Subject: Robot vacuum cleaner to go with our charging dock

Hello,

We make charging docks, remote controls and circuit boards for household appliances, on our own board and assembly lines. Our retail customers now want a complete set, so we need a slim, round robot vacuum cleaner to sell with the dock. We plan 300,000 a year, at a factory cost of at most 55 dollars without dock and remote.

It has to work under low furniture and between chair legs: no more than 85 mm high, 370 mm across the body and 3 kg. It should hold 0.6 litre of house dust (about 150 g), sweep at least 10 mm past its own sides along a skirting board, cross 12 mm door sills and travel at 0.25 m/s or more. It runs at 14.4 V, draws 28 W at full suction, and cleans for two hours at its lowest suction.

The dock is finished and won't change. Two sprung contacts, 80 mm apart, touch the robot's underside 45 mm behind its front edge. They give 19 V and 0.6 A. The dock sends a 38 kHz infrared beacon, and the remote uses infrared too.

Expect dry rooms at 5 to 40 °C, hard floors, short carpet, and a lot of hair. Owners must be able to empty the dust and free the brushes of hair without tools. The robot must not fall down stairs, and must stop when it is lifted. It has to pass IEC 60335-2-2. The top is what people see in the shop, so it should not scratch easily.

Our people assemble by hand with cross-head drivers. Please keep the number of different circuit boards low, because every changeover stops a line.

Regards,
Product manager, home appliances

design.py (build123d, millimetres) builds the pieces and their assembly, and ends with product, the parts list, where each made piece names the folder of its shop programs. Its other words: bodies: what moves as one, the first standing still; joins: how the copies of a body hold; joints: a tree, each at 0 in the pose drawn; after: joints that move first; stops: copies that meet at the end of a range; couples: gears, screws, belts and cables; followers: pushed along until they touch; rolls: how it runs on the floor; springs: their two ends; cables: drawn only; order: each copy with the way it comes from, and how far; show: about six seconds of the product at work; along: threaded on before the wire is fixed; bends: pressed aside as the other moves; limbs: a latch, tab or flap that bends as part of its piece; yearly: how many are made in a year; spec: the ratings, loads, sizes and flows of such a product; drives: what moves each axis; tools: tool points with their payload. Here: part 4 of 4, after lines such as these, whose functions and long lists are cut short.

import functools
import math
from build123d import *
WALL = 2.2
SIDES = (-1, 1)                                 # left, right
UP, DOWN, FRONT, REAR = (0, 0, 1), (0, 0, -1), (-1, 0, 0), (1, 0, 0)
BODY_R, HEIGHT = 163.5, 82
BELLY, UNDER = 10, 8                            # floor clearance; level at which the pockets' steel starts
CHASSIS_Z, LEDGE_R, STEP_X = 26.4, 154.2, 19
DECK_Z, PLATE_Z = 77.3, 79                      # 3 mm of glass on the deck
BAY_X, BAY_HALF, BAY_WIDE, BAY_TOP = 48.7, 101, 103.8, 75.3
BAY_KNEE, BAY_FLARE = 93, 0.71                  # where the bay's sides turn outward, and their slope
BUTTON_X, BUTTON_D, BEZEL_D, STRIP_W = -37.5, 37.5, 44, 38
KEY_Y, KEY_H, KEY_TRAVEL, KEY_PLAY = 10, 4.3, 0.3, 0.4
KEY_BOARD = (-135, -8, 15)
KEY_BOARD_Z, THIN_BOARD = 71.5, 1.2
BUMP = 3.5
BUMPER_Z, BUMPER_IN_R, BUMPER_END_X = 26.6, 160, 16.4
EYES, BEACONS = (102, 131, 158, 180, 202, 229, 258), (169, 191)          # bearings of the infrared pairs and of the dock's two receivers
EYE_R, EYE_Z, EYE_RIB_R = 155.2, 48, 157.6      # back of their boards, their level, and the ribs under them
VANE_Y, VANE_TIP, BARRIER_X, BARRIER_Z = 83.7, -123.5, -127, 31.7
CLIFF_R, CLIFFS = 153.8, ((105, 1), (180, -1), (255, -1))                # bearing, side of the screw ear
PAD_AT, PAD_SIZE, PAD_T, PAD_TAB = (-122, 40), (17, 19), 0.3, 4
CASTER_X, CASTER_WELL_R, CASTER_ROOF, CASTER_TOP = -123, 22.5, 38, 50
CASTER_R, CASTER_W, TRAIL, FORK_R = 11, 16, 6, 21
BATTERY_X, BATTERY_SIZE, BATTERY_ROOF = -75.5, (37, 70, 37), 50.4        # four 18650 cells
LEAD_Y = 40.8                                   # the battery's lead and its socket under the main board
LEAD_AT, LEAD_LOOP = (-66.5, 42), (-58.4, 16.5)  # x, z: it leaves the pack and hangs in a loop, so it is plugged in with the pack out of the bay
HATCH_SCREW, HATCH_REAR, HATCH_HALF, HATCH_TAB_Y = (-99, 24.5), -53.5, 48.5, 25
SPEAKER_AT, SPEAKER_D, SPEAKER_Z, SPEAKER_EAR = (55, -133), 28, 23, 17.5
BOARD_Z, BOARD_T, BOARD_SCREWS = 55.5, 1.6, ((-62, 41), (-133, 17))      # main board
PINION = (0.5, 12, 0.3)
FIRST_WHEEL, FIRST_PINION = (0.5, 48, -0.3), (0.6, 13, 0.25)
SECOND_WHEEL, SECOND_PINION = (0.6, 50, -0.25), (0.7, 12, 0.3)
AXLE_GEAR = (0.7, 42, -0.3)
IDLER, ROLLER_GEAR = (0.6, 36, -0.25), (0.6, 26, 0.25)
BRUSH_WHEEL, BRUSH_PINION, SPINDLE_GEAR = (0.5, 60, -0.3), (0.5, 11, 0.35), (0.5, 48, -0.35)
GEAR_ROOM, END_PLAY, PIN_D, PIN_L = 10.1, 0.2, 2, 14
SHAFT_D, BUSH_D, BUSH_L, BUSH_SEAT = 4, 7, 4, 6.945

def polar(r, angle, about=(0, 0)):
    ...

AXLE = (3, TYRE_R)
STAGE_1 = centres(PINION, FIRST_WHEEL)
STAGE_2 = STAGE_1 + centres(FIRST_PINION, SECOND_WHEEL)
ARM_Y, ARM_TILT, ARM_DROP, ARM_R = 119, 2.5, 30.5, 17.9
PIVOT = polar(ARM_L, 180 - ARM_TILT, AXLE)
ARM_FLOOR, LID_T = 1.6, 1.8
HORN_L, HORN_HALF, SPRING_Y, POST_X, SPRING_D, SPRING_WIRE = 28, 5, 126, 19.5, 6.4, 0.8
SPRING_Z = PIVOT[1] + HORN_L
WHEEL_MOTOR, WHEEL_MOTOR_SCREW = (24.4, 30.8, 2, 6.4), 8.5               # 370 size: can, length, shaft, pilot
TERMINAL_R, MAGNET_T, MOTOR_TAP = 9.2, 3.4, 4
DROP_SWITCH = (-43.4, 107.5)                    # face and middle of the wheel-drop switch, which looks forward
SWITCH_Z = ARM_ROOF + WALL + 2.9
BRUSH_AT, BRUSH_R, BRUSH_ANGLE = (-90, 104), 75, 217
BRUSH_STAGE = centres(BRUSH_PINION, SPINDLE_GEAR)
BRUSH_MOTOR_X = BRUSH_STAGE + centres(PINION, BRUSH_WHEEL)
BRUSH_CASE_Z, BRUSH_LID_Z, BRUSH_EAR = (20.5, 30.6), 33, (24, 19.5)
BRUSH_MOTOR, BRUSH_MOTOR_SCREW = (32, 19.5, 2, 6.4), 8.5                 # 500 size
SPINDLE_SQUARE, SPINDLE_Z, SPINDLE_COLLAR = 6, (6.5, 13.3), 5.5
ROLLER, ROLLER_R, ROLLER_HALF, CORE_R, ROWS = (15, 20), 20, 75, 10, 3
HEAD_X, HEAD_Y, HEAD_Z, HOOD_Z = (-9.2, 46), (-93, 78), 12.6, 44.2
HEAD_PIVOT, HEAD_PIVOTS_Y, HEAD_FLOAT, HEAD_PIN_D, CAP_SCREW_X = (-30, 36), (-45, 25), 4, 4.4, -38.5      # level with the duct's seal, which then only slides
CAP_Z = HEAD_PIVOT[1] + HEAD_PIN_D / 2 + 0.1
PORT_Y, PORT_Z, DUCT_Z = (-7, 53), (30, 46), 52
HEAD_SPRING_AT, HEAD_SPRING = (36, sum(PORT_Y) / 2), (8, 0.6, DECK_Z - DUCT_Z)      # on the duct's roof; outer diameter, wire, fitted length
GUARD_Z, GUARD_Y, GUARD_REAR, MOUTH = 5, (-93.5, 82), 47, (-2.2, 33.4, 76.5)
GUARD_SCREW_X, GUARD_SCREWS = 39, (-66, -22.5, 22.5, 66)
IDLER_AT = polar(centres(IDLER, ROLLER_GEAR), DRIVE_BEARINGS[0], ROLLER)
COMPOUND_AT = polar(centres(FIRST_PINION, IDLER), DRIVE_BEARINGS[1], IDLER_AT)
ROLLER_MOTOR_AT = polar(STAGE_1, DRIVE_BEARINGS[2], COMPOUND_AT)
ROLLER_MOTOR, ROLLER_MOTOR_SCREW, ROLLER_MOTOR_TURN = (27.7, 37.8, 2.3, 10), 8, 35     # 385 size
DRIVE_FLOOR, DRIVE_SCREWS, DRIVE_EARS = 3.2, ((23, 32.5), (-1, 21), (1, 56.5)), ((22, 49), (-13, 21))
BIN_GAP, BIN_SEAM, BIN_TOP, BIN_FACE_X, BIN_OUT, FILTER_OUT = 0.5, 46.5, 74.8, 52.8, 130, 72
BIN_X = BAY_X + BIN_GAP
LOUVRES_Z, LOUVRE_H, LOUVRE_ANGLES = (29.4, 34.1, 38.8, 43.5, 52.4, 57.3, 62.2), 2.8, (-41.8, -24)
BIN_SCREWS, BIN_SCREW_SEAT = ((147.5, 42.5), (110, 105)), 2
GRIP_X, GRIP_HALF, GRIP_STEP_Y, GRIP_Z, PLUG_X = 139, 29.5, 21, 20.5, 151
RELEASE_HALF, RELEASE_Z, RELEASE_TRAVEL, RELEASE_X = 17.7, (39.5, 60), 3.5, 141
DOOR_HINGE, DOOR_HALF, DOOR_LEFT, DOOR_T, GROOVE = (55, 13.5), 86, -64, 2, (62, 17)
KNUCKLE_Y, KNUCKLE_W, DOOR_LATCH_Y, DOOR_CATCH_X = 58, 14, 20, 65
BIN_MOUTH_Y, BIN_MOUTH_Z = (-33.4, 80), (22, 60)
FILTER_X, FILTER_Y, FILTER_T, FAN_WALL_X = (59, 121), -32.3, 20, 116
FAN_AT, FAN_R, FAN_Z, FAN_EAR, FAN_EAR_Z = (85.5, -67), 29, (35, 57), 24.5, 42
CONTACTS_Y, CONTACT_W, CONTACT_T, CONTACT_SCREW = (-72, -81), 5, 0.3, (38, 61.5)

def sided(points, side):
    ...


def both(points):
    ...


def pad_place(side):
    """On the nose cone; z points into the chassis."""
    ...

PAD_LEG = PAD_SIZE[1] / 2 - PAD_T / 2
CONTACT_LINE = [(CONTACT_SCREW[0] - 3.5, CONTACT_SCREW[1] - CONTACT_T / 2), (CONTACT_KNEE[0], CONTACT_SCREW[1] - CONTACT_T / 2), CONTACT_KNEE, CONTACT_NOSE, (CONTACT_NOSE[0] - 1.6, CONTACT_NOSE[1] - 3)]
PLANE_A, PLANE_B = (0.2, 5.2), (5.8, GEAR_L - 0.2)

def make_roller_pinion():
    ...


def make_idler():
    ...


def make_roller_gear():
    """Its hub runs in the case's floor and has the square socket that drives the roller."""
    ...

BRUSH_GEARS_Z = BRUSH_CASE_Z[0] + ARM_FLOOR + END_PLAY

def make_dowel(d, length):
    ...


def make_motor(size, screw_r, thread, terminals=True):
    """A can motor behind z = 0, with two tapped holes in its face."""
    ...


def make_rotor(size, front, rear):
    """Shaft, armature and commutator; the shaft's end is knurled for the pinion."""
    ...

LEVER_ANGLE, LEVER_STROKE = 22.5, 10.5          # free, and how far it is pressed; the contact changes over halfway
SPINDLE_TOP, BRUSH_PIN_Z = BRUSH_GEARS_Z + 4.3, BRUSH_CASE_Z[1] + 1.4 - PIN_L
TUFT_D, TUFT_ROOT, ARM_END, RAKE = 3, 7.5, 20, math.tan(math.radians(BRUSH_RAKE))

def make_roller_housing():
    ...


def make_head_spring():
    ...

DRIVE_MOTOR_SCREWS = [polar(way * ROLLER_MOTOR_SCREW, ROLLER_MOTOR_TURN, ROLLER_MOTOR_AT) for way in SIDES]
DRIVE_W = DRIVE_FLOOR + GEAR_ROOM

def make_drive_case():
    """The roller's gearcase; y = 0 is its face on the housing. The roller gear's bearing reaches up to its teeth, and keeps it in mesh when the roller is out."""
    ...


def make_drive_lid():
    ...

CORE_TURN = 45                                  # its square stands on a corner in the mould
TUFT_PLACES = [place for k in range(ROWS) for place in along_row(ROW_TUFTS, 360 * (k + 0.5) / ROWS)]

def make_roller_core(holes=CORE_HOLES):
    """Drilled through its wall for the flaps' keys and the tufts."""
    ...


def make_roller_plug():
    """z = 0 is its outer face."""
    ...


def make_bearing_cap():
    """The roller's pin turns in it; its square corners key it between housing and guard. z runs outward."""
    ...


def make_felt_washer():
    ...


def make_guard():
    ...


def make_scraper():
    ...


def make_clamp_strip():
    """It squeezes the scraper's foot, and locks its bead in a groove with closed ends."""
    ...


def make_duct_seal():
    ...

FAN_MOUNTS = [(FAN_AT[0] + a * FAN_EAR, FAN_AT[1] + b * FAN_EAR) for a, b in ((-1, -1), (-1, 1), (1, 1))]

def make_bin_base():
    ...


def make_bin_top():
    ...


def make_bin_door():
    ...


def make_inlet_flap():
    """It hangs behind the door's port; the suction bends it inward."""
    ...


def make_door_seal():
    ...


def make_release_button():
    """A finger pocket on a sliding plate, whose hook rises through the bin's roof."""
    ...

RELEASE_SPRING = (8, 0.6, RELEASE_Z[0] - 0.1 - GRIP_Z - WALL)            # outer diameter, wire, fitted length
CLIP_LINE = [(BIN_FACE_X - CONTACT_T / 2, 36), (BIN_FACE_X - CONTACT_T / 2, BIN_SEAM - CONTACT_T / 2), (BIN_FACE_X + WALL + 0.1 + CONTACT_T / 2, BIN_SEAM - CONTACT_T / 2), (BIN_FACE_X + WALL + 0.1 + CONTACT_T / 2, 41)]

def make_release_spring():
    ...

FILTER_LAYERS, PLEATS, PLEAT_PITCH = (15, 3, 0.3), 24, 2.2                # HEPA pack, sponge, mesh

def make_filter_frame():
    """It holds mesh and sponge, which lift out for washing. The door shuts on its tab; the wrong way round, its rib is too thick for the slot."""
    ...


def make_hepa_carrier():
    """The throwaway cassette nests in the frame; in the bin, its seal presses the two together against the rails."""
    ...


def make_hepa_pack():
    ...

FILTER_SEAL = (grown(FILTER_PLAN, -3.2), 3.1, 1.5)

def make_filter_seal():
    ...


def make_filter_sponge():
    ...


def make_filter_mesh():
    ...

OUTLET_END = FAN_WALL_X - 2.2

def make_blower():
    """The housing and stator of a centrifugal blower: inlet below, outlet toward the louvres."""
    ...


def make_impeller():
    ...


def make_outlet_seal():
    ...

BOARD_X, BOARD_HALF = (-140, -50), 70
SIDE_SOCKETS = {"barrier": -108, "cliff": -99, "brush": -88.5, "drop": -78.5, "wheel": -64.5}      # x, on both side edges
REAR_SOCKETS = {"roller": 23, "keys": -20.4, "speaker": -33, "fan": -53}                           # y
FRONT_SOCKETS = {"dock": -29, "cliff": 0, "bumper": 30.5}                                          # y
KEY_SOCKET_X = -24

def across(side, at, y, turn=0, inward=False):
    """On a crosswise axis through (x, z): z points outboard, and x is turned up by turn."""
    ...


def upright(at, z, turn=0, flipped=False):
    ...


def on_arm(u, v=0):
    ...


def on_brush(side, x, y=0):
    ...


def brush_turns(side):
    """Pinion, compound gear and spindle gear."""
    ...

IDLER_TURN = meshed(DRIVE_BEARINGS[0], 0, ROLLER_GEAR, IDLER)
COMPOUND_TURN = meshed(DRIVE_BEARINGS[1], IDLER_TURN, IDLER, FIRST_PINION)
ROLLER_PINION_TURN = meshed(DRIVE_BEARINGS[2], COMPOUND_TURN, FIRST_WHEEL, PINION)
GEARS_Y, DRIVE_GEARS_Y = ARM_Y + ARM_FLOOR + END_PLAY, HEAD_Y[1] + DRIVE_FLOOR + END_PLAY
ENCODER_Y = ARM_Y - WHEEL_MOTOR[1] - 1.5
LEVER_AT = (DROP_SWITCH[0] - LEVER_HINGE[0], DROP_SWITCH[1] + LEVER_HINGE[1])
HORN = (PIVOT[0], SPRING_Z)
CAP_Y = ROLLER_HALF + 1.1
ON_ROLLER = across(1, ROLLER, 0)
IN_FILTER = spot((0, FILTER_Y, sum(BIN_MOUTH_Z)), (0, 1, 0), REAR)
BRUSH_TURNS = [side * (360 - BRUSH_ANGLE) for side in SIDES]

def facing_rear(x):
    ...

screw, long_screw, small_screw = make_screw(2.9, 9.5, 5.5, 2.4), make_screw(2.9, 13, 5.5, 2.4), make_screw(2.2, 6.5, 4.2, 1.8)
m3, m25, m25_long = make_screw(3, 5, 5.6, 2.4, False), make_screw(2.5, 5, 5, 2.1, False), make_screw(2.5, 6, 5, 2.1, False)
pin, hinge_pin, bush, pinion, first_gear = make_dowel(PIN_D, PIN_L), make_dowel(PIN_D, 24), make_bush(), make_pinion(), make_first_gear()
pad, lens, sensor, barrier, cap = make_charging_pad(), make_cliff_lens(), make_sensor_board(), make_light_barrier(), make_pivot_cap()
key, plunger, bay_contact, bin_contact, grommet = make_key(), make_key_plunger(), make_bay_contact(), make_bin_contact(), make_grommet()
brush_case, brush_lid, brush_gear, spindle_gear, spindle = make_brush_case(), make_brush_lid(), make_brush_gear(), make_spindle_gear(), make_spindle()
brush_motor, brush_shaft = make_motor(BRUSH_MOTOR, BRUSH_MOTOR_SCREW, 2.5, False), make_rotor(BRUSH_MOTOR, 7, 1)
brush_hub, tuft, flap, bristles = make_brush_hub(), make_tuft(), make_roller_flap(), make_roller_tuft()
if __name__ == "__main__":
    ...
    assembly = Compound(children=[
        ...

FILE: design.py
        *[upright(on_brush(side, *at), BRUSH_LID_Z) * long_screw for side in SIDES for at in both([BRUSH_EAR])],  # Brush drive screw
        *[upright(on_brush(side, BRUSH_MOTOR_X), BRUSH_LID_Z, 90 * side, True) * brush_motor for side in SIDES],  # Brush motor
        *[upright(on_brush(side, BRUSH_MOTOR_X), BRUSH_LID_Z, 0, True) * brush_shaft for side in SIDES],  # Brush rotor
        *[upright(on_brush(side, BRUSH_MOTOR_X, way * BRUSH_MOTOR_SCREW), BRUSH_CASE_Z[1], 0, True) * m25 for side in SIDES for way in SIDES],  # Brush motor screw
        *[upright(on_brush(side, BRUSH_MOTOR_X), BRUSH_CASE_Z[1] - END_PLAY, 0, True) * pinion for side in SIDES],  # Pinion
        *[upright(on_brush(side, BRUSH_STAGE), BRUSH_GEARS_Z, brush_turns(side)[1]) * brush_gear for side in SIDES],  # Brush gear
        *[upright(on_brush(side, 0), BRUSH_GEARS_Z, brush_turns(side)[2]) * spindle_gear for side in SIDES],  # Spindle gear
        *[upright(on_brush(side, BRUSH_STAGE), BRUSH_PIN_Z) * pin for side in SIDES],  # Gear pin
        *[upright(on_brush(side, 0), z) * bush for side in SIDES for z in (SPINDLE_Z[1] + END_PLAY, BRUSH_GEARS_Z - END_PLAY - BUSH_L)],  # Bush
        *[upright(on_brush(side, 0), 0, turn) * spindle for side, turn in zip(SIDES, BRUSH_TURNS)],  # Spindle
        *[upright(on_brush(side, 0), 0, turn) * brush_hub for side, turn in zip(SIDES, BRUSH_TURNS)],  # Brush hub
        *[upright(on_brush(side, 0), 0, turn + 120 * k) * tuft for side, turn in zip(SIDES, BRUSH_TURNS) for k in range(3)],  # Tuft

        Location() * make_roller_housing(),  # Roller housing-1
        *[Pos(CAP_SCREW_X, y, CAP_Z) * cap for y in HEAD_PIVOTS_Y],  # Pivot cap
        *[upright((CAP_SCREW_X, y), CAP_Z + 2) * small_screw for y in HEAD_PIVOTS_Y],  # Pivot screw
        Pos(*HEAD_SPRING_AT, DUCT_Z) * make_head_spring(),  # Head spring-1
        facing_rear(HEAD_X[1] - 0.4) * make_duct_seal(),  # Duct seal-1
        Pos(0, HEAD_Y[1]) * make_drive_case(),  # Drive case-1
        Pos(0, HEAD_Y[1]) * make_drive_lid(),  # Drive lid-1
        *[across(1, at, HEAD_Y[1] + DRIVE_W + LID_T) * small_screw for at in DRIVE_SCREWS],  # Drive lid screw
        *[across(1, at, HEAD_Y[1] + DRIVE_FLOOR - 0.4) * screw for at in DRIVE_EARS],  # Drive case screw
        across(1, ROLLER_MOTOR_AT, HEAD_Y[1], ROLLER_MOTOR_TURN + 90) * make_motor(ROLLER_MOTOR, ROLLER_MOTOR_SCREW, 2.5),  # Roller motor-1
        across(1, ROLLER_MOTOR_AT, HEAD_Y[1]) * make_rotor(ROLLER_MOTOR, 8, 2),  # Roller rotor-1
        *[across(1, at, HEAD_Y[1] + DRIVE_FLOOR) * m25_long for at in DRIVE_MOTOR_SCREWS],  # Roller motor screw
        across(1, ROLLER_MOTOR_AT, DRIVE_GEARS_Y + PLANE_A[0], ROLLER_PINION_TURN) * make_roller_pinion(),  # Roller pinion-1
        across(1, COMPOUND_AT, DRIVE_GEARS_Y, COMPOUND_TURN) * first_gear,  # First gear-3
        across(1, IDLER_AT, DRIVE_GEARS_Y, IDLER_TURN) * make_idler(),  # Idler-1
        across(1, ROLLER, DRIVE_GEARS_Y) * make_roller_gear(),  # Roller gear-1
        *[across(1, at, HEAD_Y[1] + 0.9) * pin for at in (COMPOUND_AT, IDLER_AT)],  # Gear pin
        ON_ROLLER * Rot(0, 0, CORE_TURN) * make_roller_core(),  # Roller core-1
        across(1, ROLLER, -ROLLER_HALF) * make_roller_plug(),  # Roller plug-1
        across(1, ROLLER, -ROLLER_HALF - 8) * make_dowel(3, 16),  # Roller pin-1
        *[ON_ROLLER * Rot(0, 0, 360 * k / ROWS) * flap for k in range(ROWS)],  # Roller flap
        *[ON_ROLLER * place * bristles for place in TUFT_PLACES],  # Roller tuft
        across(-1, ROLLER, CAP_Y) * make_bearing_cap(),  # Bearing cap-1
        across(-1, ROLLER, CAP_Y - 1) * make_felt_washer(),  # Felt washer-1
        Location() * make_guard(),  # Guard-1
        Location() * make_scraper(),  # Scraper-1
        Location() * make_clamp_strip(),  # Clamp strip-1
        *[upright((GUARD_SCREW_X, y), GUARD_Z + 2, flipped=True) * small_screw for y in GUARD_SCREWS],  # Guard screw

        Location() * make_bin_base(),  # Bin base-1
        Location() * make_bin_top(),  # Bin top-1
        *[upright(at, BIN_SEAM - BIN_SCREW_SEAT, flipped=True) * small_screw for at in both(BIN_SCREWS)],  # Bin screw
        Location() * make_bin_door(),  # Bin door-1
        *[across(side, DOOR_HINGE, BAY_HALF - 25) * hinge_pin for side in SIDES],  # Hinge pin
        facing_rear(BIN_X + DOOR_T) * make_door_seal(),  # Door seal-1
        facing_rear(BIN_X + DOOR_T) * make_inlet_flap(),  # Inlet flap-1
        Location() * make_release_button(),  # Release button-1
        Pos(PLUG_X, 0, GRIP_Z + WALL) * make_release_spring(),  # Release spring-1
        *[Pos(0, y) * bin_contact for y in CONTACTS_Y],  # Bin contact
        IN_FILTER * make_filter_frame(),  # Filter frame-1
        IN_FILTER * make_hepa_carrier(),  # HEPA carrier-1
        IN_FILTER * make_hepa_pack(),  # HEPA pack-1
        IN_FILTER * Pos(0, 0, -FILTER_SEAL[2]) * make_filter_seal(),  # Filter seal-1
        IN_FILTER * Pos(0, 0, FILTER_LAYERS[0]) * make_filter_sponge(),  # Filter sponge-1
        IN_FILTER * Pos(0, 0, sum(FILTER_LAYERS[:2])) * make_filter_mesh(),  # Filter mesh-1
        Pos(*FAN_AT) * make_blower(),  # Fan motor-1
        Pos(*FAN_AT) * make_impeller(),  # Fan rotor-1
        *[Pos(*at, FAN_EAR_Z) * grommet for at in FAN_MOUNTS],  # Grommet
        facing_rear(OUTLET_END) * make_outlet_seal(),  # Outlet seal-1
    ])


# ---------------------------------------------------------------- product
BLACK, WHITE, GREY, BLUE, PALE = "#1b1b1d plastic", "#f4f4f4 plastic", "#3a3a3c plastic", "#4fa8dc plastic", "#e9e6da plastic"
MADE = [
    ("ABS", BLACK, ["Chassis", "Battery hatch", "Left wheel cover", "Right wheel cover", "Left arm case", "Right arm case", "Left arm lid", "Right arm lid", "Wheel hub", "Roller housing", "Pivot cap", "Sensor hood"]),
    ("PA6", BLACK, ["Drive case", "Drive lid"]),
    ("ABS", WHITE, ["Top shell", "Bumper", "Lower strip", "Release button"]),
    ("ABS", GREY, ["Bin base", "Bin top", "Bin door", "Filter frame", "HEPA carrier"]),
    ("ABS", BLUE, ["Guard", "Clamp strip", "Roller core", "Roller plug"]),
    ("ABS", PALE, ["Brush case", "Brush lid"]),
    ("ABS", "#bdbdbf plastic", ["Edge ring"]),
    ("ABS", "#d9d9db plastic", ["Button"]),
    ("PC", WHITE, ["Lamp strip"]),
    ("PC", "#0c0c0e plastic", ["Window", "Cliff lens"]),
    ("acetal (POM)", PALE, ["First gear", "Axle gear", "Roller gear", "Brush gear", "Bearing cap"]),
    ("acetal (POM)", BLACK, ["Caster fork"]),
    ("PA6", PALE, ["Second gear", "Idler", "Spindle gear"]),
    ("PA6", GREY, ["Caster wheel"]),
    ("PP", BLACK, ["Brush hub"]),
    ("TPE", "#2a2a2a rubber", ["Tyre", "Roller flap"]),
    ("rubber NBR", "black rubber", ["Rub strip", "Scraper"]),
    ("rubber EPDM", "grey rubber", ["Inlet flap"]),
    ("foam", "dark grey foam", ["Battery pad", "Duct seal", "Door seal", "Outlet seal", "Filter seal", "Filter sponge"]),
    ("foam", "white foam", ["Plate tape"]),
    ("felt", "grey felt", ["Felt washer"]),
    ("fabric", "white fabric", ["Filter mesh"]),
    ("brass C360", "brass", ["Pinion", "Roller pinion"]),
    ("brass C260", "nickel", ["Charging pad", "Bin contact"]),
    ("phosphor bronze", "nickel", ["Bay contact"]),
    ("stainless spring steel 301", "stainless steel", ["Bumper spring"]),
    ("spring steel", "steel", ["Arm spring", "Release spring", "Head spring"]),
    ("cold-heading steel C10C", "nickel", ["Axle", "Spindle", "Caster stem"]),
    ("FR4", "green", ["Main board", "Key board", "Encoder board", "Cliff board", "Obstacle board", "Beacon board"]),
]
STANDARD = {
    "TAPPING 2.9x9.5": ["Hatch screw", "Shell screw", "Cover screw", "Drive case screw", "Trunnion screw"],
    "TAPPING 2.9x13": ["Brush drive screw"],
    "TAPPING 2.2x6.5": ["Cliff screw", "Speaker screw", "Board screw", "Key board screw", "Contact screw", "Strip screw", "Leaf screw", "Barrier screw", "Arm screw", "Pivot screw", "Drive lid screw", "Guard screw", "Bin screw", "Tip screw"],
    "ISO7045 M3x5": ["Wheel motor screw"], "ISO7045 M2.5x5": ["Brush motor screw"], "ISO7045 M2.5x6": ["Roller motor screw"],      # with a patch of thread lock
    "ISO2338 2x14": ["Gear pin"], "DIN6799 3.2": ["Caster clip"],
}


def bought(name, finish, material, grams, **more):
    return {"bought": name, "finish": finish, "material": material, "grams": grams, **more}


def motor(name, label, finish, grams, screw_r, d, pitch):
    holes = [{"male": False, "d": d, "pitch": pitch, "from": [0, way * screw_r, 0], "to": [0, way * screw_r, -MOTOR_TAP]} for way in SIDES]
    return {f"{name} motor": bought(label, finish, "steel", grams[0], threads=holes), f"{name} rotor": bought(label, "steel", "steel", grams[1])}


FAN_MOTOR = "brushless DC motor 14.4 V 15 W 18000 rpm with centrifugal impeller, volute and driver"
PIECES = {name: {"folder": name.lower().replace(" ", "_"), "material": material, "finish": finish} for material, finish, names in MADE for name in names}
PIECES.update({name: {"bought": size} for size, names in STANDARD.items() for name in names})
PIECES.update({
    **motor("Wheel", "370 DC motor 12 V 3 W 4600 rpm, double shaft", "zinc steel", (38, 14), WHEEL_MOTOR_SCREW, 3, 0.5),
    **motor("Brush", "500 DC motor 12 V 1 W 3600 rpm", PALE, (33, 12), BRUSH_MOTOR_SCREW, 2.5, 0.45),
    **motor("Roller", "385 DC motor 14.4 V 8 W 9600 rpm", "zinc steel", (58, 22), ROLLER_MOTOR_SCREW, 2.5, 0.45),
    "Fan motor": bought(FAN_MOTOR, BLACK, "PBT-GF30", 85),
    "Fan rotor": bought(FAN_MOTOR, PALE, "PBT-GF30", 22),
    "Top plate": bought("toughened glass 3 mm, 309 across, cut to size and back-painted", "#f4f4f4 paint", "glass", 518),
    "Battery": bought("lithium-ion battery pack 4S1P 18650 14.4 V 2500 mAh with protection board and thermistor", "#2f62b8 plastic", "cells", 195),
    "Speaker": bought("speaker 28 mm 8 ohm 1 W", "dark grey plastic", "steel", 8),
    "Light barrier": bought("slotted light barrier 3.3 V with leads", BLACK, "PC", 1.5),
    "Drop switch": bought("lever microswitch 12.8 x 5.8 x 6.5, 30 V 0.1 A", BLACK, "PBT-GF30", 0.7),
    "Drop lever": bought("lever microswitch 12.8 x 5.8 x 6.5, 30 V 0.1 A", "stainless steel", "stainless steel 304", 0.1),
    "Key": bought("tact switch 6 x 6 x 4.3", BLACK, "PA6-GF30", 0.2),
    "Key plunger": bought("tact switch 6 x 6 x 4.3", BLACK, "PA6-GF30", 0.03),
    **{name: bought("DIN 968 collar tapping screw ST2.9 x 6.5", "zinc steel", "steel", 0.7, threads=[{"male": True, "d": 2.9, "pitch": -1.1, "from": [0, 0, 0], "to": [0, 0, -6.5]}]) for name in ("Horn screw", "Post screw")},
    # The knurls of these three stand 0.15 over the pin's diameter and bite into the plastic; they are drawn plain
    "Hinge pin": bought("knurled pin 2 x 24, knurled over 10 mm at one end", "steel", "steel", 0.6),
    "Caster axle": bought("knurled pin 3 x 28, knurled over 5 mm at one end", "steel", "steel", 1.5),
    "Roller pin": bought("knurled pin 3 x 16, knurled over 7 mm at one end", "steel", "steel", 0.9),
    "Encoder magnet": bought("ring magnet 11 x 2 x 2.5, 8 poles on its rim", "dark grey plastic", "bonded ferrite", 0.8),
    **{name: bought("sintered bronze bush 4 x 7 x 4", "bronze", "sintered bronze", 0.7) for name in ("Bush", "Trunnion")},
    "Grommet": bought("rubber mounting grommet 3 x 8 x 8", "black rubber", "rubber", 0.3),
    "Tuft": bought("nylon bristle tuft 3 x 70", "#161616 plastic", "PA6", 0.4, flexible=True),
    "Roller tuft": bought("nylon bristle tuft 3 x 13 with anchor wire", "#161616 plastic", "PA6", 0.08),
    "HEPA pack": bought("pleated HEPA filter pack 57 x 32 x 15, 24 pleats, 200 cm2", "white paper", "paper", 6),
})
for name in ("Cliff board", "Obstacle board"):
    PIECES[name]["folder"] = "sensor_board"
for name in ("Bumper spring", "Bay contact", "Inlet flap"):
    PIECES[name]["flexible"] = True
PIECES["Charging pad"]["set"] = True


def copies(name, *numbers):
    """copies("Pin", 3) is Pin-1 to Pin-3; copies("Pin", 4, 6) is Pin-4 to Pin-6."""
    first, last = numbers if len(numbers) > 1 else (1, *numbers)
    return [f"{name}-{k}" for k in range(first, last + 1)]


def share(name, n, count):
    """The copies of one side: n is 1 on the left and 2 on the right."""
    return copies(name, count * (n - 1) + 1, count * n)


def put(names, way=None, travel=30, **more):
    return {"put": [names] if isinstance(names, str) else names, **({"from": list(way), "travel": travel} if way else {}), **more}


def group(name, *steps):
    return {"group": name, "steps": list(steps)}


def hinge(name, on, at, axis, **more):
    return {"name": name, "type": "hinge", "on": on, "moves": name, "at": list(at), "axis": list(axis), **more}


def slide(name, on, at, axis, travel, start=0, **more):
    return {**hinge(name, on, at, axis, **more), "type": "slide", "range": [start, travel]}


def geared(follows, drive, ratio, follower, driver):
    return {"follows": follows, "drive": drive, "ratio": -ratio, "between": [follower, driver]}


def xz(at, y):
    return at[0], y, at[1]


CROSS, SWEEP = (0, 1, 0), (0, -1, 0)            # about SWEEP, the roller's underside moves to the rear
CLIFF_HOODS, EYE_HOODS = copies("Sensor hood", len(CLIFFS)), copies("Sensor hood", len(CLIFFS) + 1, len(CLIFFS + EYES + BEACONS))
CLIFF_BOARDS, EYE_BOARDS = copies("Cliff board", len(CLIFFS)), copies("Obstacle board", len(EYES)) + copies("Beacon board", len(BEACONS))
ROLLER_TUFTS = copies("Roller tuft", len(TUFT_PLACES))
BODIES = {
    "frame": ["Chassis-1"],
    "bumper": ["Bumper-1", "Window-1", "Rub strip-1", "Lower strip-1", *copies("Strip screw", 8), *EYE_BOARDS, *EYE_HOODS],
    "button": ["Button-1", *copies("Key plunger", 2)],
    "caster": ["Caster fork-1", "Caster stem-1", "Caster clip-1", "Caster axle-1"],
    "caster wheel": ["Caster wheel-1"],
    "head": ["Roller housing-1", "Duct seal-1", "Drive case-1", "Drive lid-1", *copies("Drive lid screw", 3), *copies("Drive case screw", 2), "Roller motor-1", *copies("Roller motor screw", 2),
             *copies("Gear pin", 7, 8), "Bearing cap-1", "Felt washer-1", "Guard-1", "Scraper-1", "Clamp strip-1", *copies("Guard screw", 4)],
    "roller": ["Roller core-1", "Roller gear-1", "Roller plug-1", "Roller pin-1", *copies("Roller flap", ROWS), *ROLLER_TUFTS],
    "roller idler": ["Idler-1"], "roller compound": ["First gear-3"], "roller rotor": ["Roller rotor-1", "Roller pinion-1"],
    "bin": ["Bin base-1", "Bin top-1", *copies("Bin screw", 4), *copies("Hinge pin", 2), "Release spring-1", *copies("Bin contact", 2), "Fan motor-1", *copies("Grommet", 3), "Outlet seal-1"],
    "door": ["Bin door-1", "Door seal-1", "Inlet flap-1"], "release": ["Release button-1"], "fan": ["Fan rotor-1"],
    "filter": ["Filter frame-1", "Filter sponge-1", "Filter mesh-1"], "hepa": ["HEPA carrier-1", "HEPA pack-1", "Filter seal-1"],
}
BIN_FREE = {"release": RELEASE_TRAVEL, "bin": BIN_OUT}
DOOR_OPEN = {**BIN_FREE, "door latch": 5, "door": 90}
JOINTS = [
    slide("bumper", "frame", (-BODY_R, 0, BUMPER_Z), REAR, BUMP),       # struck at one side, it also yaws by 0.7 degrees about the far peg
    slide("button", "frame", (BUTTON_X, 0, PLATE_Z), DOWN, KEY_TRAVEL, -KEY_PLAY, holds_by=["Key plunger-1", "Key-1"]),
    hinge("caster", "frame", (CASTER_X, 0, CASTER_ROOF + 6), UP),
    hinge("caster wheel", "caster", (CASTER_X + TRAIL, 0, CASTER_R), CROSS),
    hinge("head", "frame", xz(HEAD_PIVOT, 0), (0, -1, 0), range=[0, HEAD_FLOAT]),
    hinge("roller", "head", xz(ROLLER, 0), SWEEP),
    hinge("roller idler", "head", xz(IDLER_AT, DRIVE_GEARS_Y + 5), SWEEP),
    hinge("roller compound", "head", xz(COMPOUND_AT, DRIVE_GEARS_Y + 5), SWEEP),
    hinge("roller rotor", "head", xz(ROLLER_MOTOR_AT, HEAD_Y[1] - 5), SWEEP),
    slide("bin", "frame", (BAY_KNEE, 0, CHASSIS_Z), REAR, BIN_OUT, comes_out=True, after={"release": RELEASE_TRAVEL}),
    slide("release", "bin", (RELEASE_X + 1, 0, BIN_SEAM), DOWN, RELEASE_TRAVEL),
    hinge("door", "bin", xz(DOOR_HINGE, 0), (0, -1, 0), range=[0, 90], after={**BIN_FREE, "door latch": 5}, holds_by=["Bin door-1", "Bin top-1"]),
    slide("filter", "bin", (sum(FILTER_X) / 2, FILTER_Y + FILTER_T / 2, BIN_MOUTH_Z[0]), FRONT, FILTER_OUT, comes_out=True, after=DOOR_OPEN),
    slide("hepa", "filter", (sum(FILTER_X) / 2, FILTER_Y + FILTER_T / 2, sum(BIN_MOUTH_Z) / 2), (0, -1, 0), FILTER_T, comes_out=True, after={**DOOR_OPEN, "filter": FILTER_OUT}),
    hinge("fan", "bin", (*FAN_AT, FAN_Z[1]), UP),
]
STOPS = [
    {"joint": "bumper", "at": 0, "between": ["Lower strip-1", "Chassis-1"]}, {"joint": "bumper", "at": BUMP, "between": ["Lower strip-1", "Chassis-1"]},
    {"joint": "button", "at": -KEY_PLAY, "between": ["Button-1", "Lamp strip-1"]}, {"joint": "button", "at": KEY_TRAVEL, "between": ["Key plunger-1", "Key-1"]},
    {"joint": "head", "at": 0, "between": ["Roller housing-1", "Chassis-1"]}, {"joint": "head", "at": HEAD_FLOAT, "between": ["Roller housing-1", "Top shell-1"]},
    {"joint": "release", "at": 0, "between": ["Release button-1", "Bin top-1"]}, {"joint": "release", "at": RELEASE_TRAVEL, "between": ["Release button-1", "Bin base-1"]},
    {"joint": "door", "at": 90, "between": ["Bin door-1", "Bin base-1"]},
]
COUPLES = [
    geared("roller idler", "roller", ROLLER_GEAR[1] / IDLER[1], "Idler-1", "Roller gear-1"),
    geared("roller compound", "roller idler", IDLER[1] / FIRST_PINION[1], "First gear-3", "Idler-1"),
    geared("roller rotor", "roller compound", FIRST_WHEEL[1] / PINION[1], "Roller pinion-1", "First gear-3"),
]
DRIVES = [      # the roller runs at 1,200 rpm through 8:1
    {"joint": "roller", "by": ["Roller motor-1", "Roller rotor-1"], "rated": 0.035, "peak": 0.17, "speed": 7200},
    {"joint": "fan", "by": ["Fan motor-1", "Fan rotor-1"], "rated": 0.006, "peak": 0.012, "speed": 108000},
]

JOINS = [
    *([pad, "Chassis-1", "stake"] for pad in copies("Charging pad", 2)), ["Battery pad-1", "Battery hatch-1", "glue"],
    *([name, "Top shell-1", "glue"] for name in ("Plate tape-1", "Lamp strip-1", "Edge ring-1")), ["Top plate-1", "Plate tape-1", "glue"], *([key, "Key board-1", "solder"] for key in copies("Key", 2)),
    *([name, "Bumper-1", "glue"] for name in ("Window-1", "Rub strip-1", *EYE_HOODS)), *([board, shade, "glue"] for board, shade in zip(CLIFF_BOARDS + EYE_BOARDS, CLIFF_HOODS + EYE_HOODS)),
    ["Caster stem-1", "Caster fork-1", "press"], ["Caster axle-1", "Caster fork-1", "press"],
    ["Duct seal-1", "Roller housing-1", "glue"], *([pin, "Drive case-1", "press"] for pin in copies("Gear pin", 7, 8)), ["Roller pinion-1", "Roller rotor-1", "press"],
    ["Roller plug-1", "Roller core-1", "glue"], ["Roller pin-1", "Roller plug-1", "press"],
    *([flap, "Roller core-1", "overmould"] for flap in copies("Roller flap", ROWS)), *([name, "Roller core-1", "press"] for name in ROLLER_TUFTS),
    ["Guard-1", "Roller housing-1", "snap"],
    *([pin, "Bin base-1", "press"] for pin in copies("Hinge pin", 2)), ["Door seal-1", "Bin door-1", "glue"], ["Inlet flap-1", "Bin door-1", "glue"],
    ["Bin top-1", "Bin base-1", "glue"], ["HEPA pack-1", "HEPA carrier-1", "glue"], ["Filter seal-1", "HEPA carrier-1", "glue"], ["Outlet seal-1", "Fan motor-1", "glue"],
]
SPRINGS = [{"copy": "Release spring-1", "from": ["bin", [PLUG_X, 0, GRIP_Z + WALL]], "to": ["release", [PLUG_X, 0, GRIP_Z + WALL + RELEASE_SPRING[2]]]},
           {"copy": "Head spring-1", "from": ["head", [*HEAD_SPRING_AT, DUCT_Z]], "to": ["frame", [*HEAD_SPRING_AT, DECK_Z]]}]
FOLLOWERS, BENDS = [], [["Bumper spring-1", "Bumper-1"], ["Duct seal-1", "Bin door-1"]]      # the foam is squeezed 30%, and gives further at its lower edge as the head floats
WHEEL_STEPS, BRUSH_STEPS = [], []

for n, side, hand in ((1, -1, "left"), (2, 1, "right")):
    out, inboard, arm, wheel, brush = (0, side, 0), (0, -side, 0), f"{hand} arm", f"{hand} wheel", f"{hand} brush"
    case, lid, cover = f"{hand.title()} arm case-1", f"{hand.title()} arm lid-1", f"{hand.title()} wheel cover-1"
    pins, bushes, brush_bushes, tufts = share("Gear pin", n, 2), share("Bush", n, 2), share("Bush", n + 2, 2), share("Tuft", n, 3)
    BODIES.update({
        arm: [case, lid, *share("Arm screw", n, 4), f"Wheel motor-{n}", *share("Wheel motor screw", n, 2), f"Encoder board-{n}", *pins, *bushes, f"Horn screw-{n}", f"Trunnion-{n}", f"Trunnion screw-{n}"],
        wheel: [f"Tyre-{n}", f"Wheel hub-{n}", f"Axle-{n}", f"Axle gear-{n}"],
        f"{hand} second gear": [f"Second gear-{n}"], f"{hand} first gear": [f"First gear-{n}"], f"{hand} wheel rotor": [f"Wheel rotor-{n}", f"Pinion-{n}", f"Encoder magnet-{n}"],
        f"{hand} drop lever": [f"Drop lever-{n}"],
        brush: [f"Brush hub-{n}", f"Spindle-{n}", f"Spindle gear-{n}", *tufts], f"{hand} brush gear": [f"Brush gear-{n}"], f"{hand} brush rotor": [f"Brush rotor-{n}", f"Pinion-{n + 2}"],
    })
    JOINTS += [
        hinge(arm, "frame", xz(PIVOT, side * ARM_Y), CROSS, range=[0, ARM_DROP], lifted=True),
        hinge(wheel, arm, xz(AXLE, side * ARM_Y), CROSS),
        hinge(f"{hand} second gear", arm, xz(on_arm(STAGE_2), side * SPRING_Y), CROSS),
        hinge(f"{hand} first gear", arm, xz(on_arm(STAGE_1), side * SPRING_Y), CROSS),
        hinge(f"{hand} wheel rotor", arm, xz(PIVOT, side * (ARM_Y - 5)), CROSS),
        hinge(f"{hand} drop lever", "frame", (LEVER_AT[0], side * LEVER_AT[1], SWITCH_Z), (0, 0, -side), range=[0, LEVER_STROKE]),
        hinge(brush, "frame", (*on_brush(side, 0), BRUSH_CASE_Z[0]), (0, 0, side)),
        hinge(f"{hand} brush gear", "frame", (*on_brush(side, BRUSH_STAGE), BRUSH_GEARS_Z + 4), (0, 0, side)),
        hinge(f"{hand} brush rotor", "frame", (*on_brush(side, BRUSH_MOTOR_X), BRUSH_LID_Z + 5), (0, 0, side)),
    ]
    STOPS += [{"joint": arm, "at": at, "between": [case, "Chassis-1"]} for at in (0, ARM_DROP)]
    COUPLES += [
        geared(f"{hand} second gear", wheel, AXLE_GEAR[1] / SECOND_PINION[1], f"Second gear-{n}", f"Axle gear-{n}"),
        geared(f"{hand} first gear", f"{hand} second gear", SECOND_WHEEL[1] / FIRST_PINION[1], f"First gear-{n}", f"Second gear-{n}"),
        geared(f"{hand} wheel rotor", f"{hand} first gear", FIRST_WHEEL[1] / PINION[1], f"Pinion-{n}", f"First gear-{n}"),
        geared(f"{hand} brush gear", brush, SPINDLE_GEAR[1] / BRUSH_PINION[1], f"Brush gear-{n}", f"Spindle gear-{n}"),
        geared(f"{hand} brush rotor", f"{hand} brush gear", BRUSH_WHEEL[1] / PINION[1], f"Pinion-{n + 2}", f"Brush gear-{n}"),
    ]
    DRIVES += [     # wheels 85 rpm through 53.8:1, brushes 165 rpm through 21.8:1
        {"joint": wheel, "by": [f"Wheel motor-{n}", f"Wheel rotor-{n}"], "rated": 0.15, "peak": 0.5, "speed": 510},
        {"joint": brush, "by": [f"Brush motor-{n}", f"Brush rotor-{n}"], "rated": 0.025, "peak": 0.12, "speed": 990},
    ]
    JOINS += [
        *([name, case, "press"] for name in (*pins, bushes[0])), [bushes[1], lid, "press"], [f"Encoder board-{n}", f"Wheel motor-{n}", "solder"],
        [f"Pinion-{n}", f"Wheel rotor-{n}", "press"], [f"Encoder magnet-{n}", f"Wheel rotor-{n}", "glue"], *([name, f"Axle-{n}", "press"] for name in (f"Axle gear-{n}", f"Wheel hub-{n}")),
        [f"Tyre-{n}", f"Wheel hub-{n}", "overmould"],
        *([name, f"Brush case-{n}", "press"] for name in (*brush_bushes, f"Gear pin-{n + 4}")), [f"Pinion-{n + 2}", f"Brush rotor-{n}", "press"],
        [f"Spindle gear-{n}", f"Spindle-{n}", "press"], [f"Brush hub-{n}", f"Spindle-{n}", "snap"], *([f"Brush hub-{n}", name, "overmould"] for name in tufts),
    ]
    SPRINGS.append({"copy": f"Arm spring-{n}", "from": [arm, list(xz(HORN, side * SPRING_Y))], "to": ["frame", [POST_X, side * SPRING_Y, SPRING_Z]]})
    FOLLOWERS.append({"joint": f"{hand} drop lever", "between": [f"Drop lever-{n}", case], "toward": -1})
    BENDS += [[name, other] for name in tufts for other in (case, lid, f"Tyre-{n}")]
    WHEEL_STEPS += [
        group(f"{hand} motor", put([f"Wheel motor-{n}", f"Wheel rotor-{n}"]), put(f"Encoder board-{n}", inboard, 10), put(f"Encoder magnet-{n}", inboard, 10)),
        group(f"{hand} axle", put(f"Axle-{n}"), put(f"Axle gear-{n}", out, 20)),
        group(f"{hand} lid", put(lid), put(bushes[1], inboard, 10)),
        group(f"{hand} tyre", put(f"Wheel hub-{n}"), put(f"Tyre-{n}", out, 25)),
        group(f"{hand} module", put(case), put(bushes[0], inboard, 15), put(pins, out, 20), put(f"@{hand} motor", inboard, 25), put(share("Wheel motor screw", n, 2), out, 20), put(f"Pinion-{n}", out, 15),
              put(f"First gear-{n}", out, 15), put(f"@{hand} axle", out, 35), put(f"Second gear-{n}", out, 15), put(f"@{hand} lid", out, 15), put(share("Arm screw", n, 4), out, 15), put(f"@{hand} tyre", inboard, 25)),
        put(f"@{hand} module", DOWN, 70), put(cover, DOWN, 30), put([*share("Cover screw", n, 2), f"Tip screw-{n}"], DOWN, 20), put(f"Trunnion-{n}", out, 10), put(f"Trunnion screw-{n}", out, 20),
        put([f"Drop switch-{n}", f"Drop lever-{n}"], UP, 20), put(f"Arm spring-{n}", UP, 20), put(f"Horn screw-{n}", out, 20), put(f"Post screw-{n}", UP, 20),
    ]
    BRUSH_STEPS += [
        group(f"{hand} brush motor", put(f"Brush lid-{n}"), put([f"Brush motor-{n}", f"Brush rotor-{n}"], UP, 15), put(share("Brush motor screw", n, 2), DOWN, 15), put(f"Pinion-{n + 2}", DOWN, 15)),
        group(f"{hand} brush drive", put(f"Brush case-{n}"), put(brush_bushes[0], DOWN, 10), put(brush_bushes[1], UP, 15), put(f"Gear pin-{n + 4}", UP, 20), put(f"Spindle-{n}", DOWN, 20),
              put(f"Spindle gear-{n}", UP, 15), put(f"Brush gear-{n}", UP, 15), put(f"@{hand} brush motor", UP, 15)),
        put(f"@{hand} brush drive", UP, 70), put(share("Brush drive screw", n, 2), UP, 45),
    ]

BIN_BACK = {name: [BIN_OUT, 0, 0] for body in ("bin", "door", "release", "fan", "filter", "hepa") for name in BODIES[body]}
ORDER = [
    put("Chassis-1"), put(copies("Charging pad", 2), DOWN, 15),
    *(step for k in (1, 2, 3) for step in (group(f"cliff {k}", put(f"Cliff lens-{k}"), put(f"Sensor hood-{k}", UP, 10), put(f"Cliff board-{k}", UP, 10)), put(f"@cliff {k}", DOWN, 20))), put(copies("Cliff screw", 3), DOWN, 20),
    put("Speaker-1", UP, 50), put(copies("Speaker screw", 2), UP, 50), put(copies("Light barrier", 2), UP, 45), put(copies("Barrier screw", 2), UP, 45),
    put("Bumper spring-1", UP, 35), put(copies("Leaf screw", 2), UP, 30),
    group("caster", put("Caster fork-1"), put("Caster stem-1", UP, 15), put("Caster wheel-1", DOWN, 25), put("Caster axle-1", CROSS, 40)), put("@caster", DOWN, 50), put("Caster clip-1", REAR, 8),       # the stem is greased before it goes into the chassis
    *BRUSH_STEPS,
    group("roller drive", put("Drive case-1"), put(copies("Gear pin", 7, 8), CROSS, 20), put(["Roller motor-1", "Roller rotor-1"], (0, -1, 0), 15), put(copies("Roller motor screw", 2), CROSS, 20),
          put("Roller pinion-1", CROSS, 15), put("First gear-3", CROSS, 15), put("Roller gear-1", CROSS, 25), put("Idler-1", CROSS, 15), put("Drive lid-1", CROSS, 15), put(copies("Drive lid screw", 3), CROSS, 15)),
    group("head", put("Roller housing-1"), put("@roller drive", CROSS, 50), put(copies("Drive case screw", 2), CROSS, 25), put("Duct seal-1", REAR, 10)),
    put("@head", UP, 70), put(copies("Pivot cap", 2), UP, 55), put(copies("Pivot screw", 2), UP, 55),
    *WHEEL_STEPS,
    put("Main board-1", UP, 20), put(copies("Board screw", 4), UP, 20),
    group("bumper", put("Bumper-1"), put("Window-1", FRONT, 170), put("Rub strip-1", FRONT, 170),
          *(put(name, (*polar(-1, a), 0), 15) for a, *names in zip(EYES + BEACONS, EYE_HOODS, EYE_BOARDS) for name in names)),
    put("@bumper", FRONT, 180), put("Lower strip-1", DOWN, 25), put(copies("Strip screw", 8), DOWN, 25),       # its loom is plugged in while the top is open
    group("blower", put(["Fan motor-1", "Fan rotor-1"]), put(copies("Grommet", 3), UP, 25), put("Outlet seal-1", REAR, 10)),
    group("hepa", put("HEPA carrier-1"), put("HEPA pack-1", (0, -1, 0), 20), put("Filter seal-1", (0, -1, 0), 10)),
    group("filter", put("Filter frame-1"), put("Filter mesh-1", (0, -1, 0), 25), put("Filter sponge-1", (0, -1, 0), 25), put("@hepa", (0, -1, 0), 25)),
    group("door", put("Bin door-1"), put("Inlet flap-1", REAR, 10), put("Door seal-1", REAR, 20)),
    group("bin", put("Bin base-1"), put("@blower", UP, 30), put(copies("Bin contact", 2), UP, 15), put("Release spring-1", UP, 30), put("Release button-1", UP, 30), put("Bin top-1", UP, 40), put(copies("Bin screw", 4), DOWN, 45),
          put("@filter", FRONT, FILTER_OUT + 5), put("@door", path=[[0, 0, 1], [-25, 0, 0]]), put("Hinge pin-1", (0, -1, 0), 30), put("Hinge pin-2", CROSS, 30)),
    put("@bin", REAR, BIN_OUT),       # it is drawn back while the shell is lowered; pushed home, it meets the leaves from behind, and its catch ducks under the deck on its ramp
    group("keys", put("Key board-1"), put(["Key-1", "Key plunger-1"], UP, 10), put(["Key-2", "Key plunger-2"], UP, 10)),
    group("top", put("Top shell-1"), put("Lamp strip-1", UP, 10), put("Plate tape-1", UP, 10), put("Top plate-1", UP, 10), put("Edge ring-1", UP, 10), put("Button-1", DOWN, 50), put("@keys", DOWN, 45), put(copies("Key board screw", 3), DOWN, 45),
          put(copies("Bay contact", 2), DOWN, 40), put(copies("Contact screw", 2), DOWN, 45)),
    put("Head spring-1", UP, 25), put("@top", UP, 60, aside=BIN_BACK), put(copies("Shell screw", 8), DOWN, 35),      # the key loom and the fan's leads are plugged in on their loops, before the shell is lowered
    put("Battery-1", DOWN, 50), group("hatch", put("Battery hatch-1"), put("Battery pad-1", UP, 10)),
    put("@hatch", turn={"at": [HATCH_REAR, 0, BELLY + WALL], "axis": [0, -1, 0], "angle": 12}, path=[[-4, 0, -0.8], [0, 0, -20]]), put(copies("Hatch screw", 2), DOWN, 20),
    group("roller", put("Roller core-1"), *(put(name, xz(polar(1, -360 * k / ROWS), 0), 20) for k, name in enumerate(copies("Roller flap", ROWS))),
          *(put(name, (ON_ROLLER * place).z_axis.direction, 6) for name, place in zip(ROLLER_TUFTS, TUFT_PLACES)),
          put("Roller plug-1", (0, -1, 0), 15), put("Roller pin-1", (0, -1, 0), 15), put("Felt washer-1", (0, -1, 0), 15), put("Bearing cap-1", (0, -1, 0), 15)),
    put("@roller", path=[[0, -5, 0], [0, 0, -45]]),
    group("guard", put("Guard-1"), put("Scraper-1", UP, 25), put("Clamp strip-1", UP, 20), put(copies("Guard screw", 4), DOWN, 15)), put("@guard", DOWN, 25),      # it is hooked in at the front and swung shut
    *(step for n in (1, 2) for step in (group(f"brush {n}", put(f"Brush hub-{n}"), *(put(name, (*polar(1, BRUSH_TURNS[n - 1] + 120 * k), -RAKE), 20) for k, name in enumerate(share("Tuft", n, 3)))), put(f"@brush {n}", DOWN, 15))),
]

# Supply. CELLS: 14.4 V from the pack, which plugs in from its bay, behind a 3 A fuse. BAT: 2 A from CELLS through the main switch, which the start key or the dock turns on
# and the controller holds; switched off, the pack gives only microamperes. DOCK: 19 V 0.6 A from the two pads to the charger, which gives CELLS 0.6 A up to 16.8 V by itself.
# 3V3: 0.6 A from a step-down converter on BAT.
# There is no stop button: the wheel-drop switches, the top button and a stall make the controller cut all drives, and a long press opens the main switch.
#   wheel motors (BAT, 1 A at stall)    H-bridges U4, U5; six-core looms, which also carry the encoders' 3V3, A and B
#   brush motors (BAT, 0.5 A at stall)  Q3, Q4; a pair of wires each
#   roller motor (BAT, 2 A at stall)    Q5; a pair of wires
#   fan (BAT, 1 A)                      Q6; a pair of wires to the bay contacts, and on from the bin contacts
#   cliff and obstacle sensors          lamps on a strobed 3V3, receivers on the steady one, so each is read lit and dark; one loom for each cliff sensor, one for the bumper
#   dock's receivers (3V3)              two 38 kHz receivers in the bumper, on its loom
#   bump sensors (3V3), wheel-drop switches, keys and lamps: the controller's ports; one loom each
#   speaker                             amplifier U6; a pair of wires
#   remote's receiver (3V3)             on the key board and its loom
# Each motor's red wire ends on pin 1 (BAT) of its socket. The left brush motor's pair is crossed, so that the two brushes turn against each other
SOCKET_Z = BOARD_Z + BOARD_T + 2.5


def cable(d, colour, body, corners, ends_on=None):
    """A cable that rounds each corner as widely as its legs allow. ends_on is the body of its second half."""
    spots = [Vector(*p) for p in corners]
    legs = [b - a for a, b in zip(spots, spots[1:])]
    turns = [0, *(math.tan(math.radians(a.get_angle(b)) / 2) for a, b in zip(legs, legs[1:])), 0]
    through = [(spots[0], legs[0])]
    for k in range(1, len(legs)):
        cut = turns[k] * min(8 * d, *(0.96 * legs[i].length / (turns[i] + turns[i + 1]) for i in (k - 1, k)))
        through += [(spots[k] - legs[k - 1].normalized() * cut, legs[k - 1]), (spots[k] + legs[k].normalized() * cut, legs[k])]
    through.append((spots[-1], legs[-1]))
    return {"d": d, "finish": f"{colour} plastic",
            "through": [[ends_on if ends_on and 2 * k >= len(through) else body, [round(v, 2) for v in p], [round(v, 3) for v in way.normalized()]] for k, (p, way) in enumerate(through)]}


def pair(d, body, corners, first, last, ends_on=None):
    """A red and a black wire; first and last are half their spacing at the two ends."""
    half = len(corners) // 2
    return [cable(d, colour, body, [tuple(Vector(*p) + Vector(*(first if k < half else last)) * way) for k, p in enumerate(corners)], ends_on) for way, colour in zip(SIDES, ("black", "red"))]


def to_side(name, y):
    return [(SIDE_SOCKETS[name], y, SOCKET_Z), (SIDE_SOCKETS[name], BOARD_HALF, SOCKET_Z)]


def to_rear(name, x, dy=0):
    return [(x, REAR_SOCKETS[name] + dy, SOCKET_Z), (BOARD_X[1], REAR_SOCKETS[name] + dy, SOCKET_Z)]


def to_front(name, x, dy=0):
    return [(x, FRONT_SOCKETS[name] + dy, SOCKET_Z), (BOARD_X[0], FRONT_SOCKETS[name] + dy, SOCKET_Z)]


def behind_eye(r, bearing):
    return *polar(r, bearing, (-BUMP, 0)), EYE_Z


def pad_tab(side):
    return tuple((pad_place(side) * Pos(0, -side * (PAD_LEG - 1.5), WALL + PAD_T)).position)


CLIFF_WIRE_R, CLIFF_WIRE_Z = CLIFF_R - 0.6, CHASSIS_Z - WALL
ROLLER_TERMINALS = [xz(polar(way * TERMINAL_R, ROLLER_MOTOR_TURN + 90, ROLLER_MOTOR_AT), HEAD_Y[1] - ROLLER_MOTOR[1] - 4) for way in SIDES]
# The leads from the top shell lie under its deck in service loops, about 200 long
KEY_LOOM_Z, KEY_LOOP = KEY_BOARD_Z + THIN_BOARD + 1.5, [(KEY_SOCKET_X, -26, 1, 1, 0), (36, -26, 1, 1, 0), (36, -45, 1, -1, 1), (-37, -45, 1, 1, 1)]      # corners, and half the spacing there; half a twist joins pin 1 to pin 1
FAN_LOOP = [(8, -88, 64), (-22, -88, 64), (-22, -72, 66), (16, -66, 66), (16, -53, 62)]
SENSORS = sorted(EYES + BEACONS)
CABLES = [
    *(cable(d, colour, "frame", [(LEAD_AT[0] - dx, BATTERY_SIZE[1] / 2, LEAD_AT[1]), (LEAD_AT[0] - dx, LEAD_Y, LEAD_AT[1]), (LEAD_LOOP[0] - dx, LEAD_Y, LEAD_LOOP[1] + dx),
                                 (BATTERY_X + dx, LEAD_Y, LEAD_LOOP[1] + dx), (BATTERY_X + dx, LEAD_Y, BOARD_Z - 7)])
      for dx, d, colour in ((2.5, 1.6, "red"), (0, 1.6, "black"), (-2.5, 1, "white"))),
    cable(1.3, "red", "frame", [pad_tab(-1), (*pad_tab(-1)[:2], 32), (-147, -30, 48), *to_front("dock", -147, -1)]),
    cable(1.3, "black", "frame", [pad_tab(1), (*pad_tab(1)[:2], 34), (-110, 22, 45), (-110, -28, 45), (-147, -28, 48), *to_front("dock", -147, 1)]),
    cable(1.6, "grey", "frame", [(-CLIFF_WIRE_R, 0, CLIFF_WIRE_Z), (-CLIFF_WIRE_R, 0, 36), (-151, 0, 46), (-147, 0, 50), *to_front("cliff", -147)]),
    cable(1.3, "red", "head", [ROLLER_TERMINALS[0], xz(ROLLER_TERMINALS[0][::2], 22), *to_rear("roller", -30, -1)], "frame"),
    cable(1.3, "black", "head", [ROLLER_TERMINALS[1], xz(ROLLER_TERMINALS[1][::2], 27), (-30, 26, 54), *to_rear("roller", -41, 1)], "frame"),
    *pair(1, "frame", [(SPEAKER_AT[0] - 10.5, SPEAKER_AT[1], SPEAKER_Z + 4.4), (SPEAKER_AT[0] - 10.5, SPEAKER_AT[1], 46), (42.7, -120, 54), (42.7, -89, 54), (15, -85, 55), *to_rear("speaker", -30)], (0.6, 1.3, 0), (0, 0.6, 0)),
    *(cable(1.6, colour, "frame", [(KEY_SOCKET_X + way, -KEY_BOARD[2], KEY_LOOM_Z), *((x + way * dx, y + way * dy, KEY_LOOM_Z + way * dz) for x, y, dx, dy, dz in KEY_LOOP), *to_rear("keys", -37 + way, way)])
      for way, colour in zip(SIDES, ("red", "black"))),
    *(cable(1.3, colour, "frame", [(CONTACT_LINE[0][0], y, CONTACT_LINE[0][1]), (22, y, CONTACT_LINE[0][1]), *((x, v, z + dy) for x, v, z in FAN_LOOP), *to_rear("fan", -22, dy)])
      for y, dy, colour in zip(CONTACTS_Y, (-0.8, 0.8), ("red", "black"))),
    *(cable(1, colour, "bin", [(CLIP_LINE[-1][0] + 0.65, y, 43), (CLIP_LINE[-1][0] + 0.65, y, 52), (CLIP_LINE[-1][0] + 0.65, y - 1, FAN_Z[1] + 4), (*polar(14, bearing, FAN_AT), FAN_Z[1] + 3.5)]) for y, bearing, colour in zip(CONTACTS_Y, (188, 200), ("red", "black"))),
    *(wire for a, b in zip(SENSORS, SENSORS[1:])
      for wire in pair(1.3, "bumper", [behind_eye(EYE_R, a + 1), behind_eye(EYE_R - 5, a + 1.3), behind_eye(EYE_R - 4.5, (a + b) / 2), behind_eye(EYE_R - 5, b - 1.3), behind_eye(EYE_R, b - 1)], (0, 0, 0.8), (0, 0, 0.8))),
    *pair(1.6, "bumper", [behind_eye(EYE_R, EYES[2]), behind_eye(EYE_R - 15, EYES[2]), (-135, 38, 46), (-147, FRONT_SOCKETS["bumper"], 46), *to_front("bumper", -147)], (0.4, 0.9, 0), (0, 1, 0), "frame"),
]
for side, hand in ((-1, "left"), (1, "right")):
    motor_top, back = BRUSH_LID_Z + BRUSH_MOTOR[1] + 0.5, DROP_SWITCH[0] + 8.8
    brush_lead, cliff = BRUSH_AT[1] - BRUSH_MOTOR_X + TERMINAL_R, polar(CLIFF_WIRE_R, CLIFFS[0][0])
    CABLES += [
        cable(2.4, "black", f"{hand} arm", sided([(PIVOT[0], ENCODER_Y - 2.7, PIVOT[1] + 11.5), (PIVOT[0], ENCODER_Y - 2.7, 56), (PIVOT[0] + 1, 97, 63), *to_side("wheel", 97)], side), "frame"),
        *(cable(1.3, colour, "frame", sided([(BRUSH_AT[0] + 1.5 * way, brush_lead, motor_top), (SIDE_SOCKETS["brush"] + side * way, brush_lead + bow, SOCKET_Z), (SIDE_SOCKETS["brush"] + side * way, BOARD_HALF, SOCKET_Z)], side))
          for way, colour, bow in zip(SIDES, ("black", "red"), (5 * (side < 0), 0))),
        *pair(1, "frame", sided([(back, DROP_SWITCH[1], SWITCH_Z + 0.5), (back, DROP_SWITCH[1], 66), (SIDE_SOCKETS["drop"], 101, 66), *to_side("drop", 86)], side), (0, 5 * side, 0), (-0.7, 0.7 * side, 0)),
        cable(1.6, "grey", "frame", sided([(*cliff, CLIFF_WIRE_Z), (*cliff, 40), (-64, 138.5, 40), (-88, 118, 44), *to_side("cliff", 95)], side)),
        cable(1.6, "grey", "frame", sided([(BARRIER_X + 9, VANE_Y, BARRIER_Z + 3.2), (BARRIER_X + 9, VANE_Y, 48), *to_side("barrier", 86)], side)),
    ]

product = {
    "name": "Robot vacuum cleaner",
    "yearly": 300000,
    "pieces": PIECES,
    "bodies": BODIES,
    "joins": JOINS,
    "joints": JOINTS,
    "stops": STOPS,
    "couples": COUPLES,
    "followers": FOLLOWERS,
    "springs": SPRINGS,
    "bends": BENDS,
    "limbs": [{"name": "door latch", "of": "Bin door-1", "box": [[BIN_X + DOOR_T + 0.5, DOOR_LATCH_Y - 6, BIN_TOP - 2.6], [DOOR_CATCH_X + 4, DOOR_LATCH_Y + 6, BIN_TOP + 0.5]],
               "at": [BIN_X + DOOR_T + 0.5, DOOR_LATCH_Y, BIN_TOP - 0.7], "axis": [0, -1, 0], "range": [0, 5], "after": BIN_FREE}],
    "drives": DRIVES,
    "rolls": {"along": list(FRONT), "wheels": [["left wheel", "Tyre-1"], ["right wheel", "Tyre-2"], ["caster wheel", "Caster wheel-1"]]},
    "tools": [{"on": "Bin base-1", "at": [100, 30, 30], "payload_kg": 0.15}],
    "cables": CABLES,
    "order": ORDER,
    "show": [
        {"move": {"button": KEY_TRAVEL}, "seconds": 0.2},
        {"move": {"button": 0, "roll": 260, "left brush": 900, "right brush": 900, "roller": 2160, "fan": 3600}, "seconds": 2.2, "steady": True},
        {"move": {"bumper": BUMP}, "seconds": 0.3},
        {"move": {"bumper": 0, "roll": 180, "caster": 180, "head": HEAD_FLOAT, "left brush": 1260, "right brush": 1260, "roller": 2880, "fan": 5040}, "seconds": 1},
        {"move": {"left arm": ARM_DROP, "right arm": ARM_DROP, "head": 0}, "seconds": 0.5},
        {"move": {"left arm": 0, "right arm": 0}, "seconds": 0.4},
        {"move": {"release": RELEASE_TRAVEL}, "seconds": 0.3},
        {"move": {"bin": BIN_OUT}, "seconds": 1},
        {"move": {"door latch": 5}, "seconds": 0.2},
        {"move": {"door": 80}, "seconds": 0.6},
    ],
    "spec": {"size": [None, None, HEIGHT], "grams": 2750, "volts": 14.4, "watts": 28, "run_hours": 2,      # 28 W at full suction; 2 hours at the lowest, on 16 W
             "flows": [{"of": "air", "bar": 0.02, "in": [FAN_AT[0], FILTER_Y - 4, BIN_SEAM], "out": [*polar(BODY_R - 1, sum(LOUVRE_ANGLES) / 2), LOUVRES_Z[2]], "bore": 2}]},      # from the filter through the fan to the louvres
}
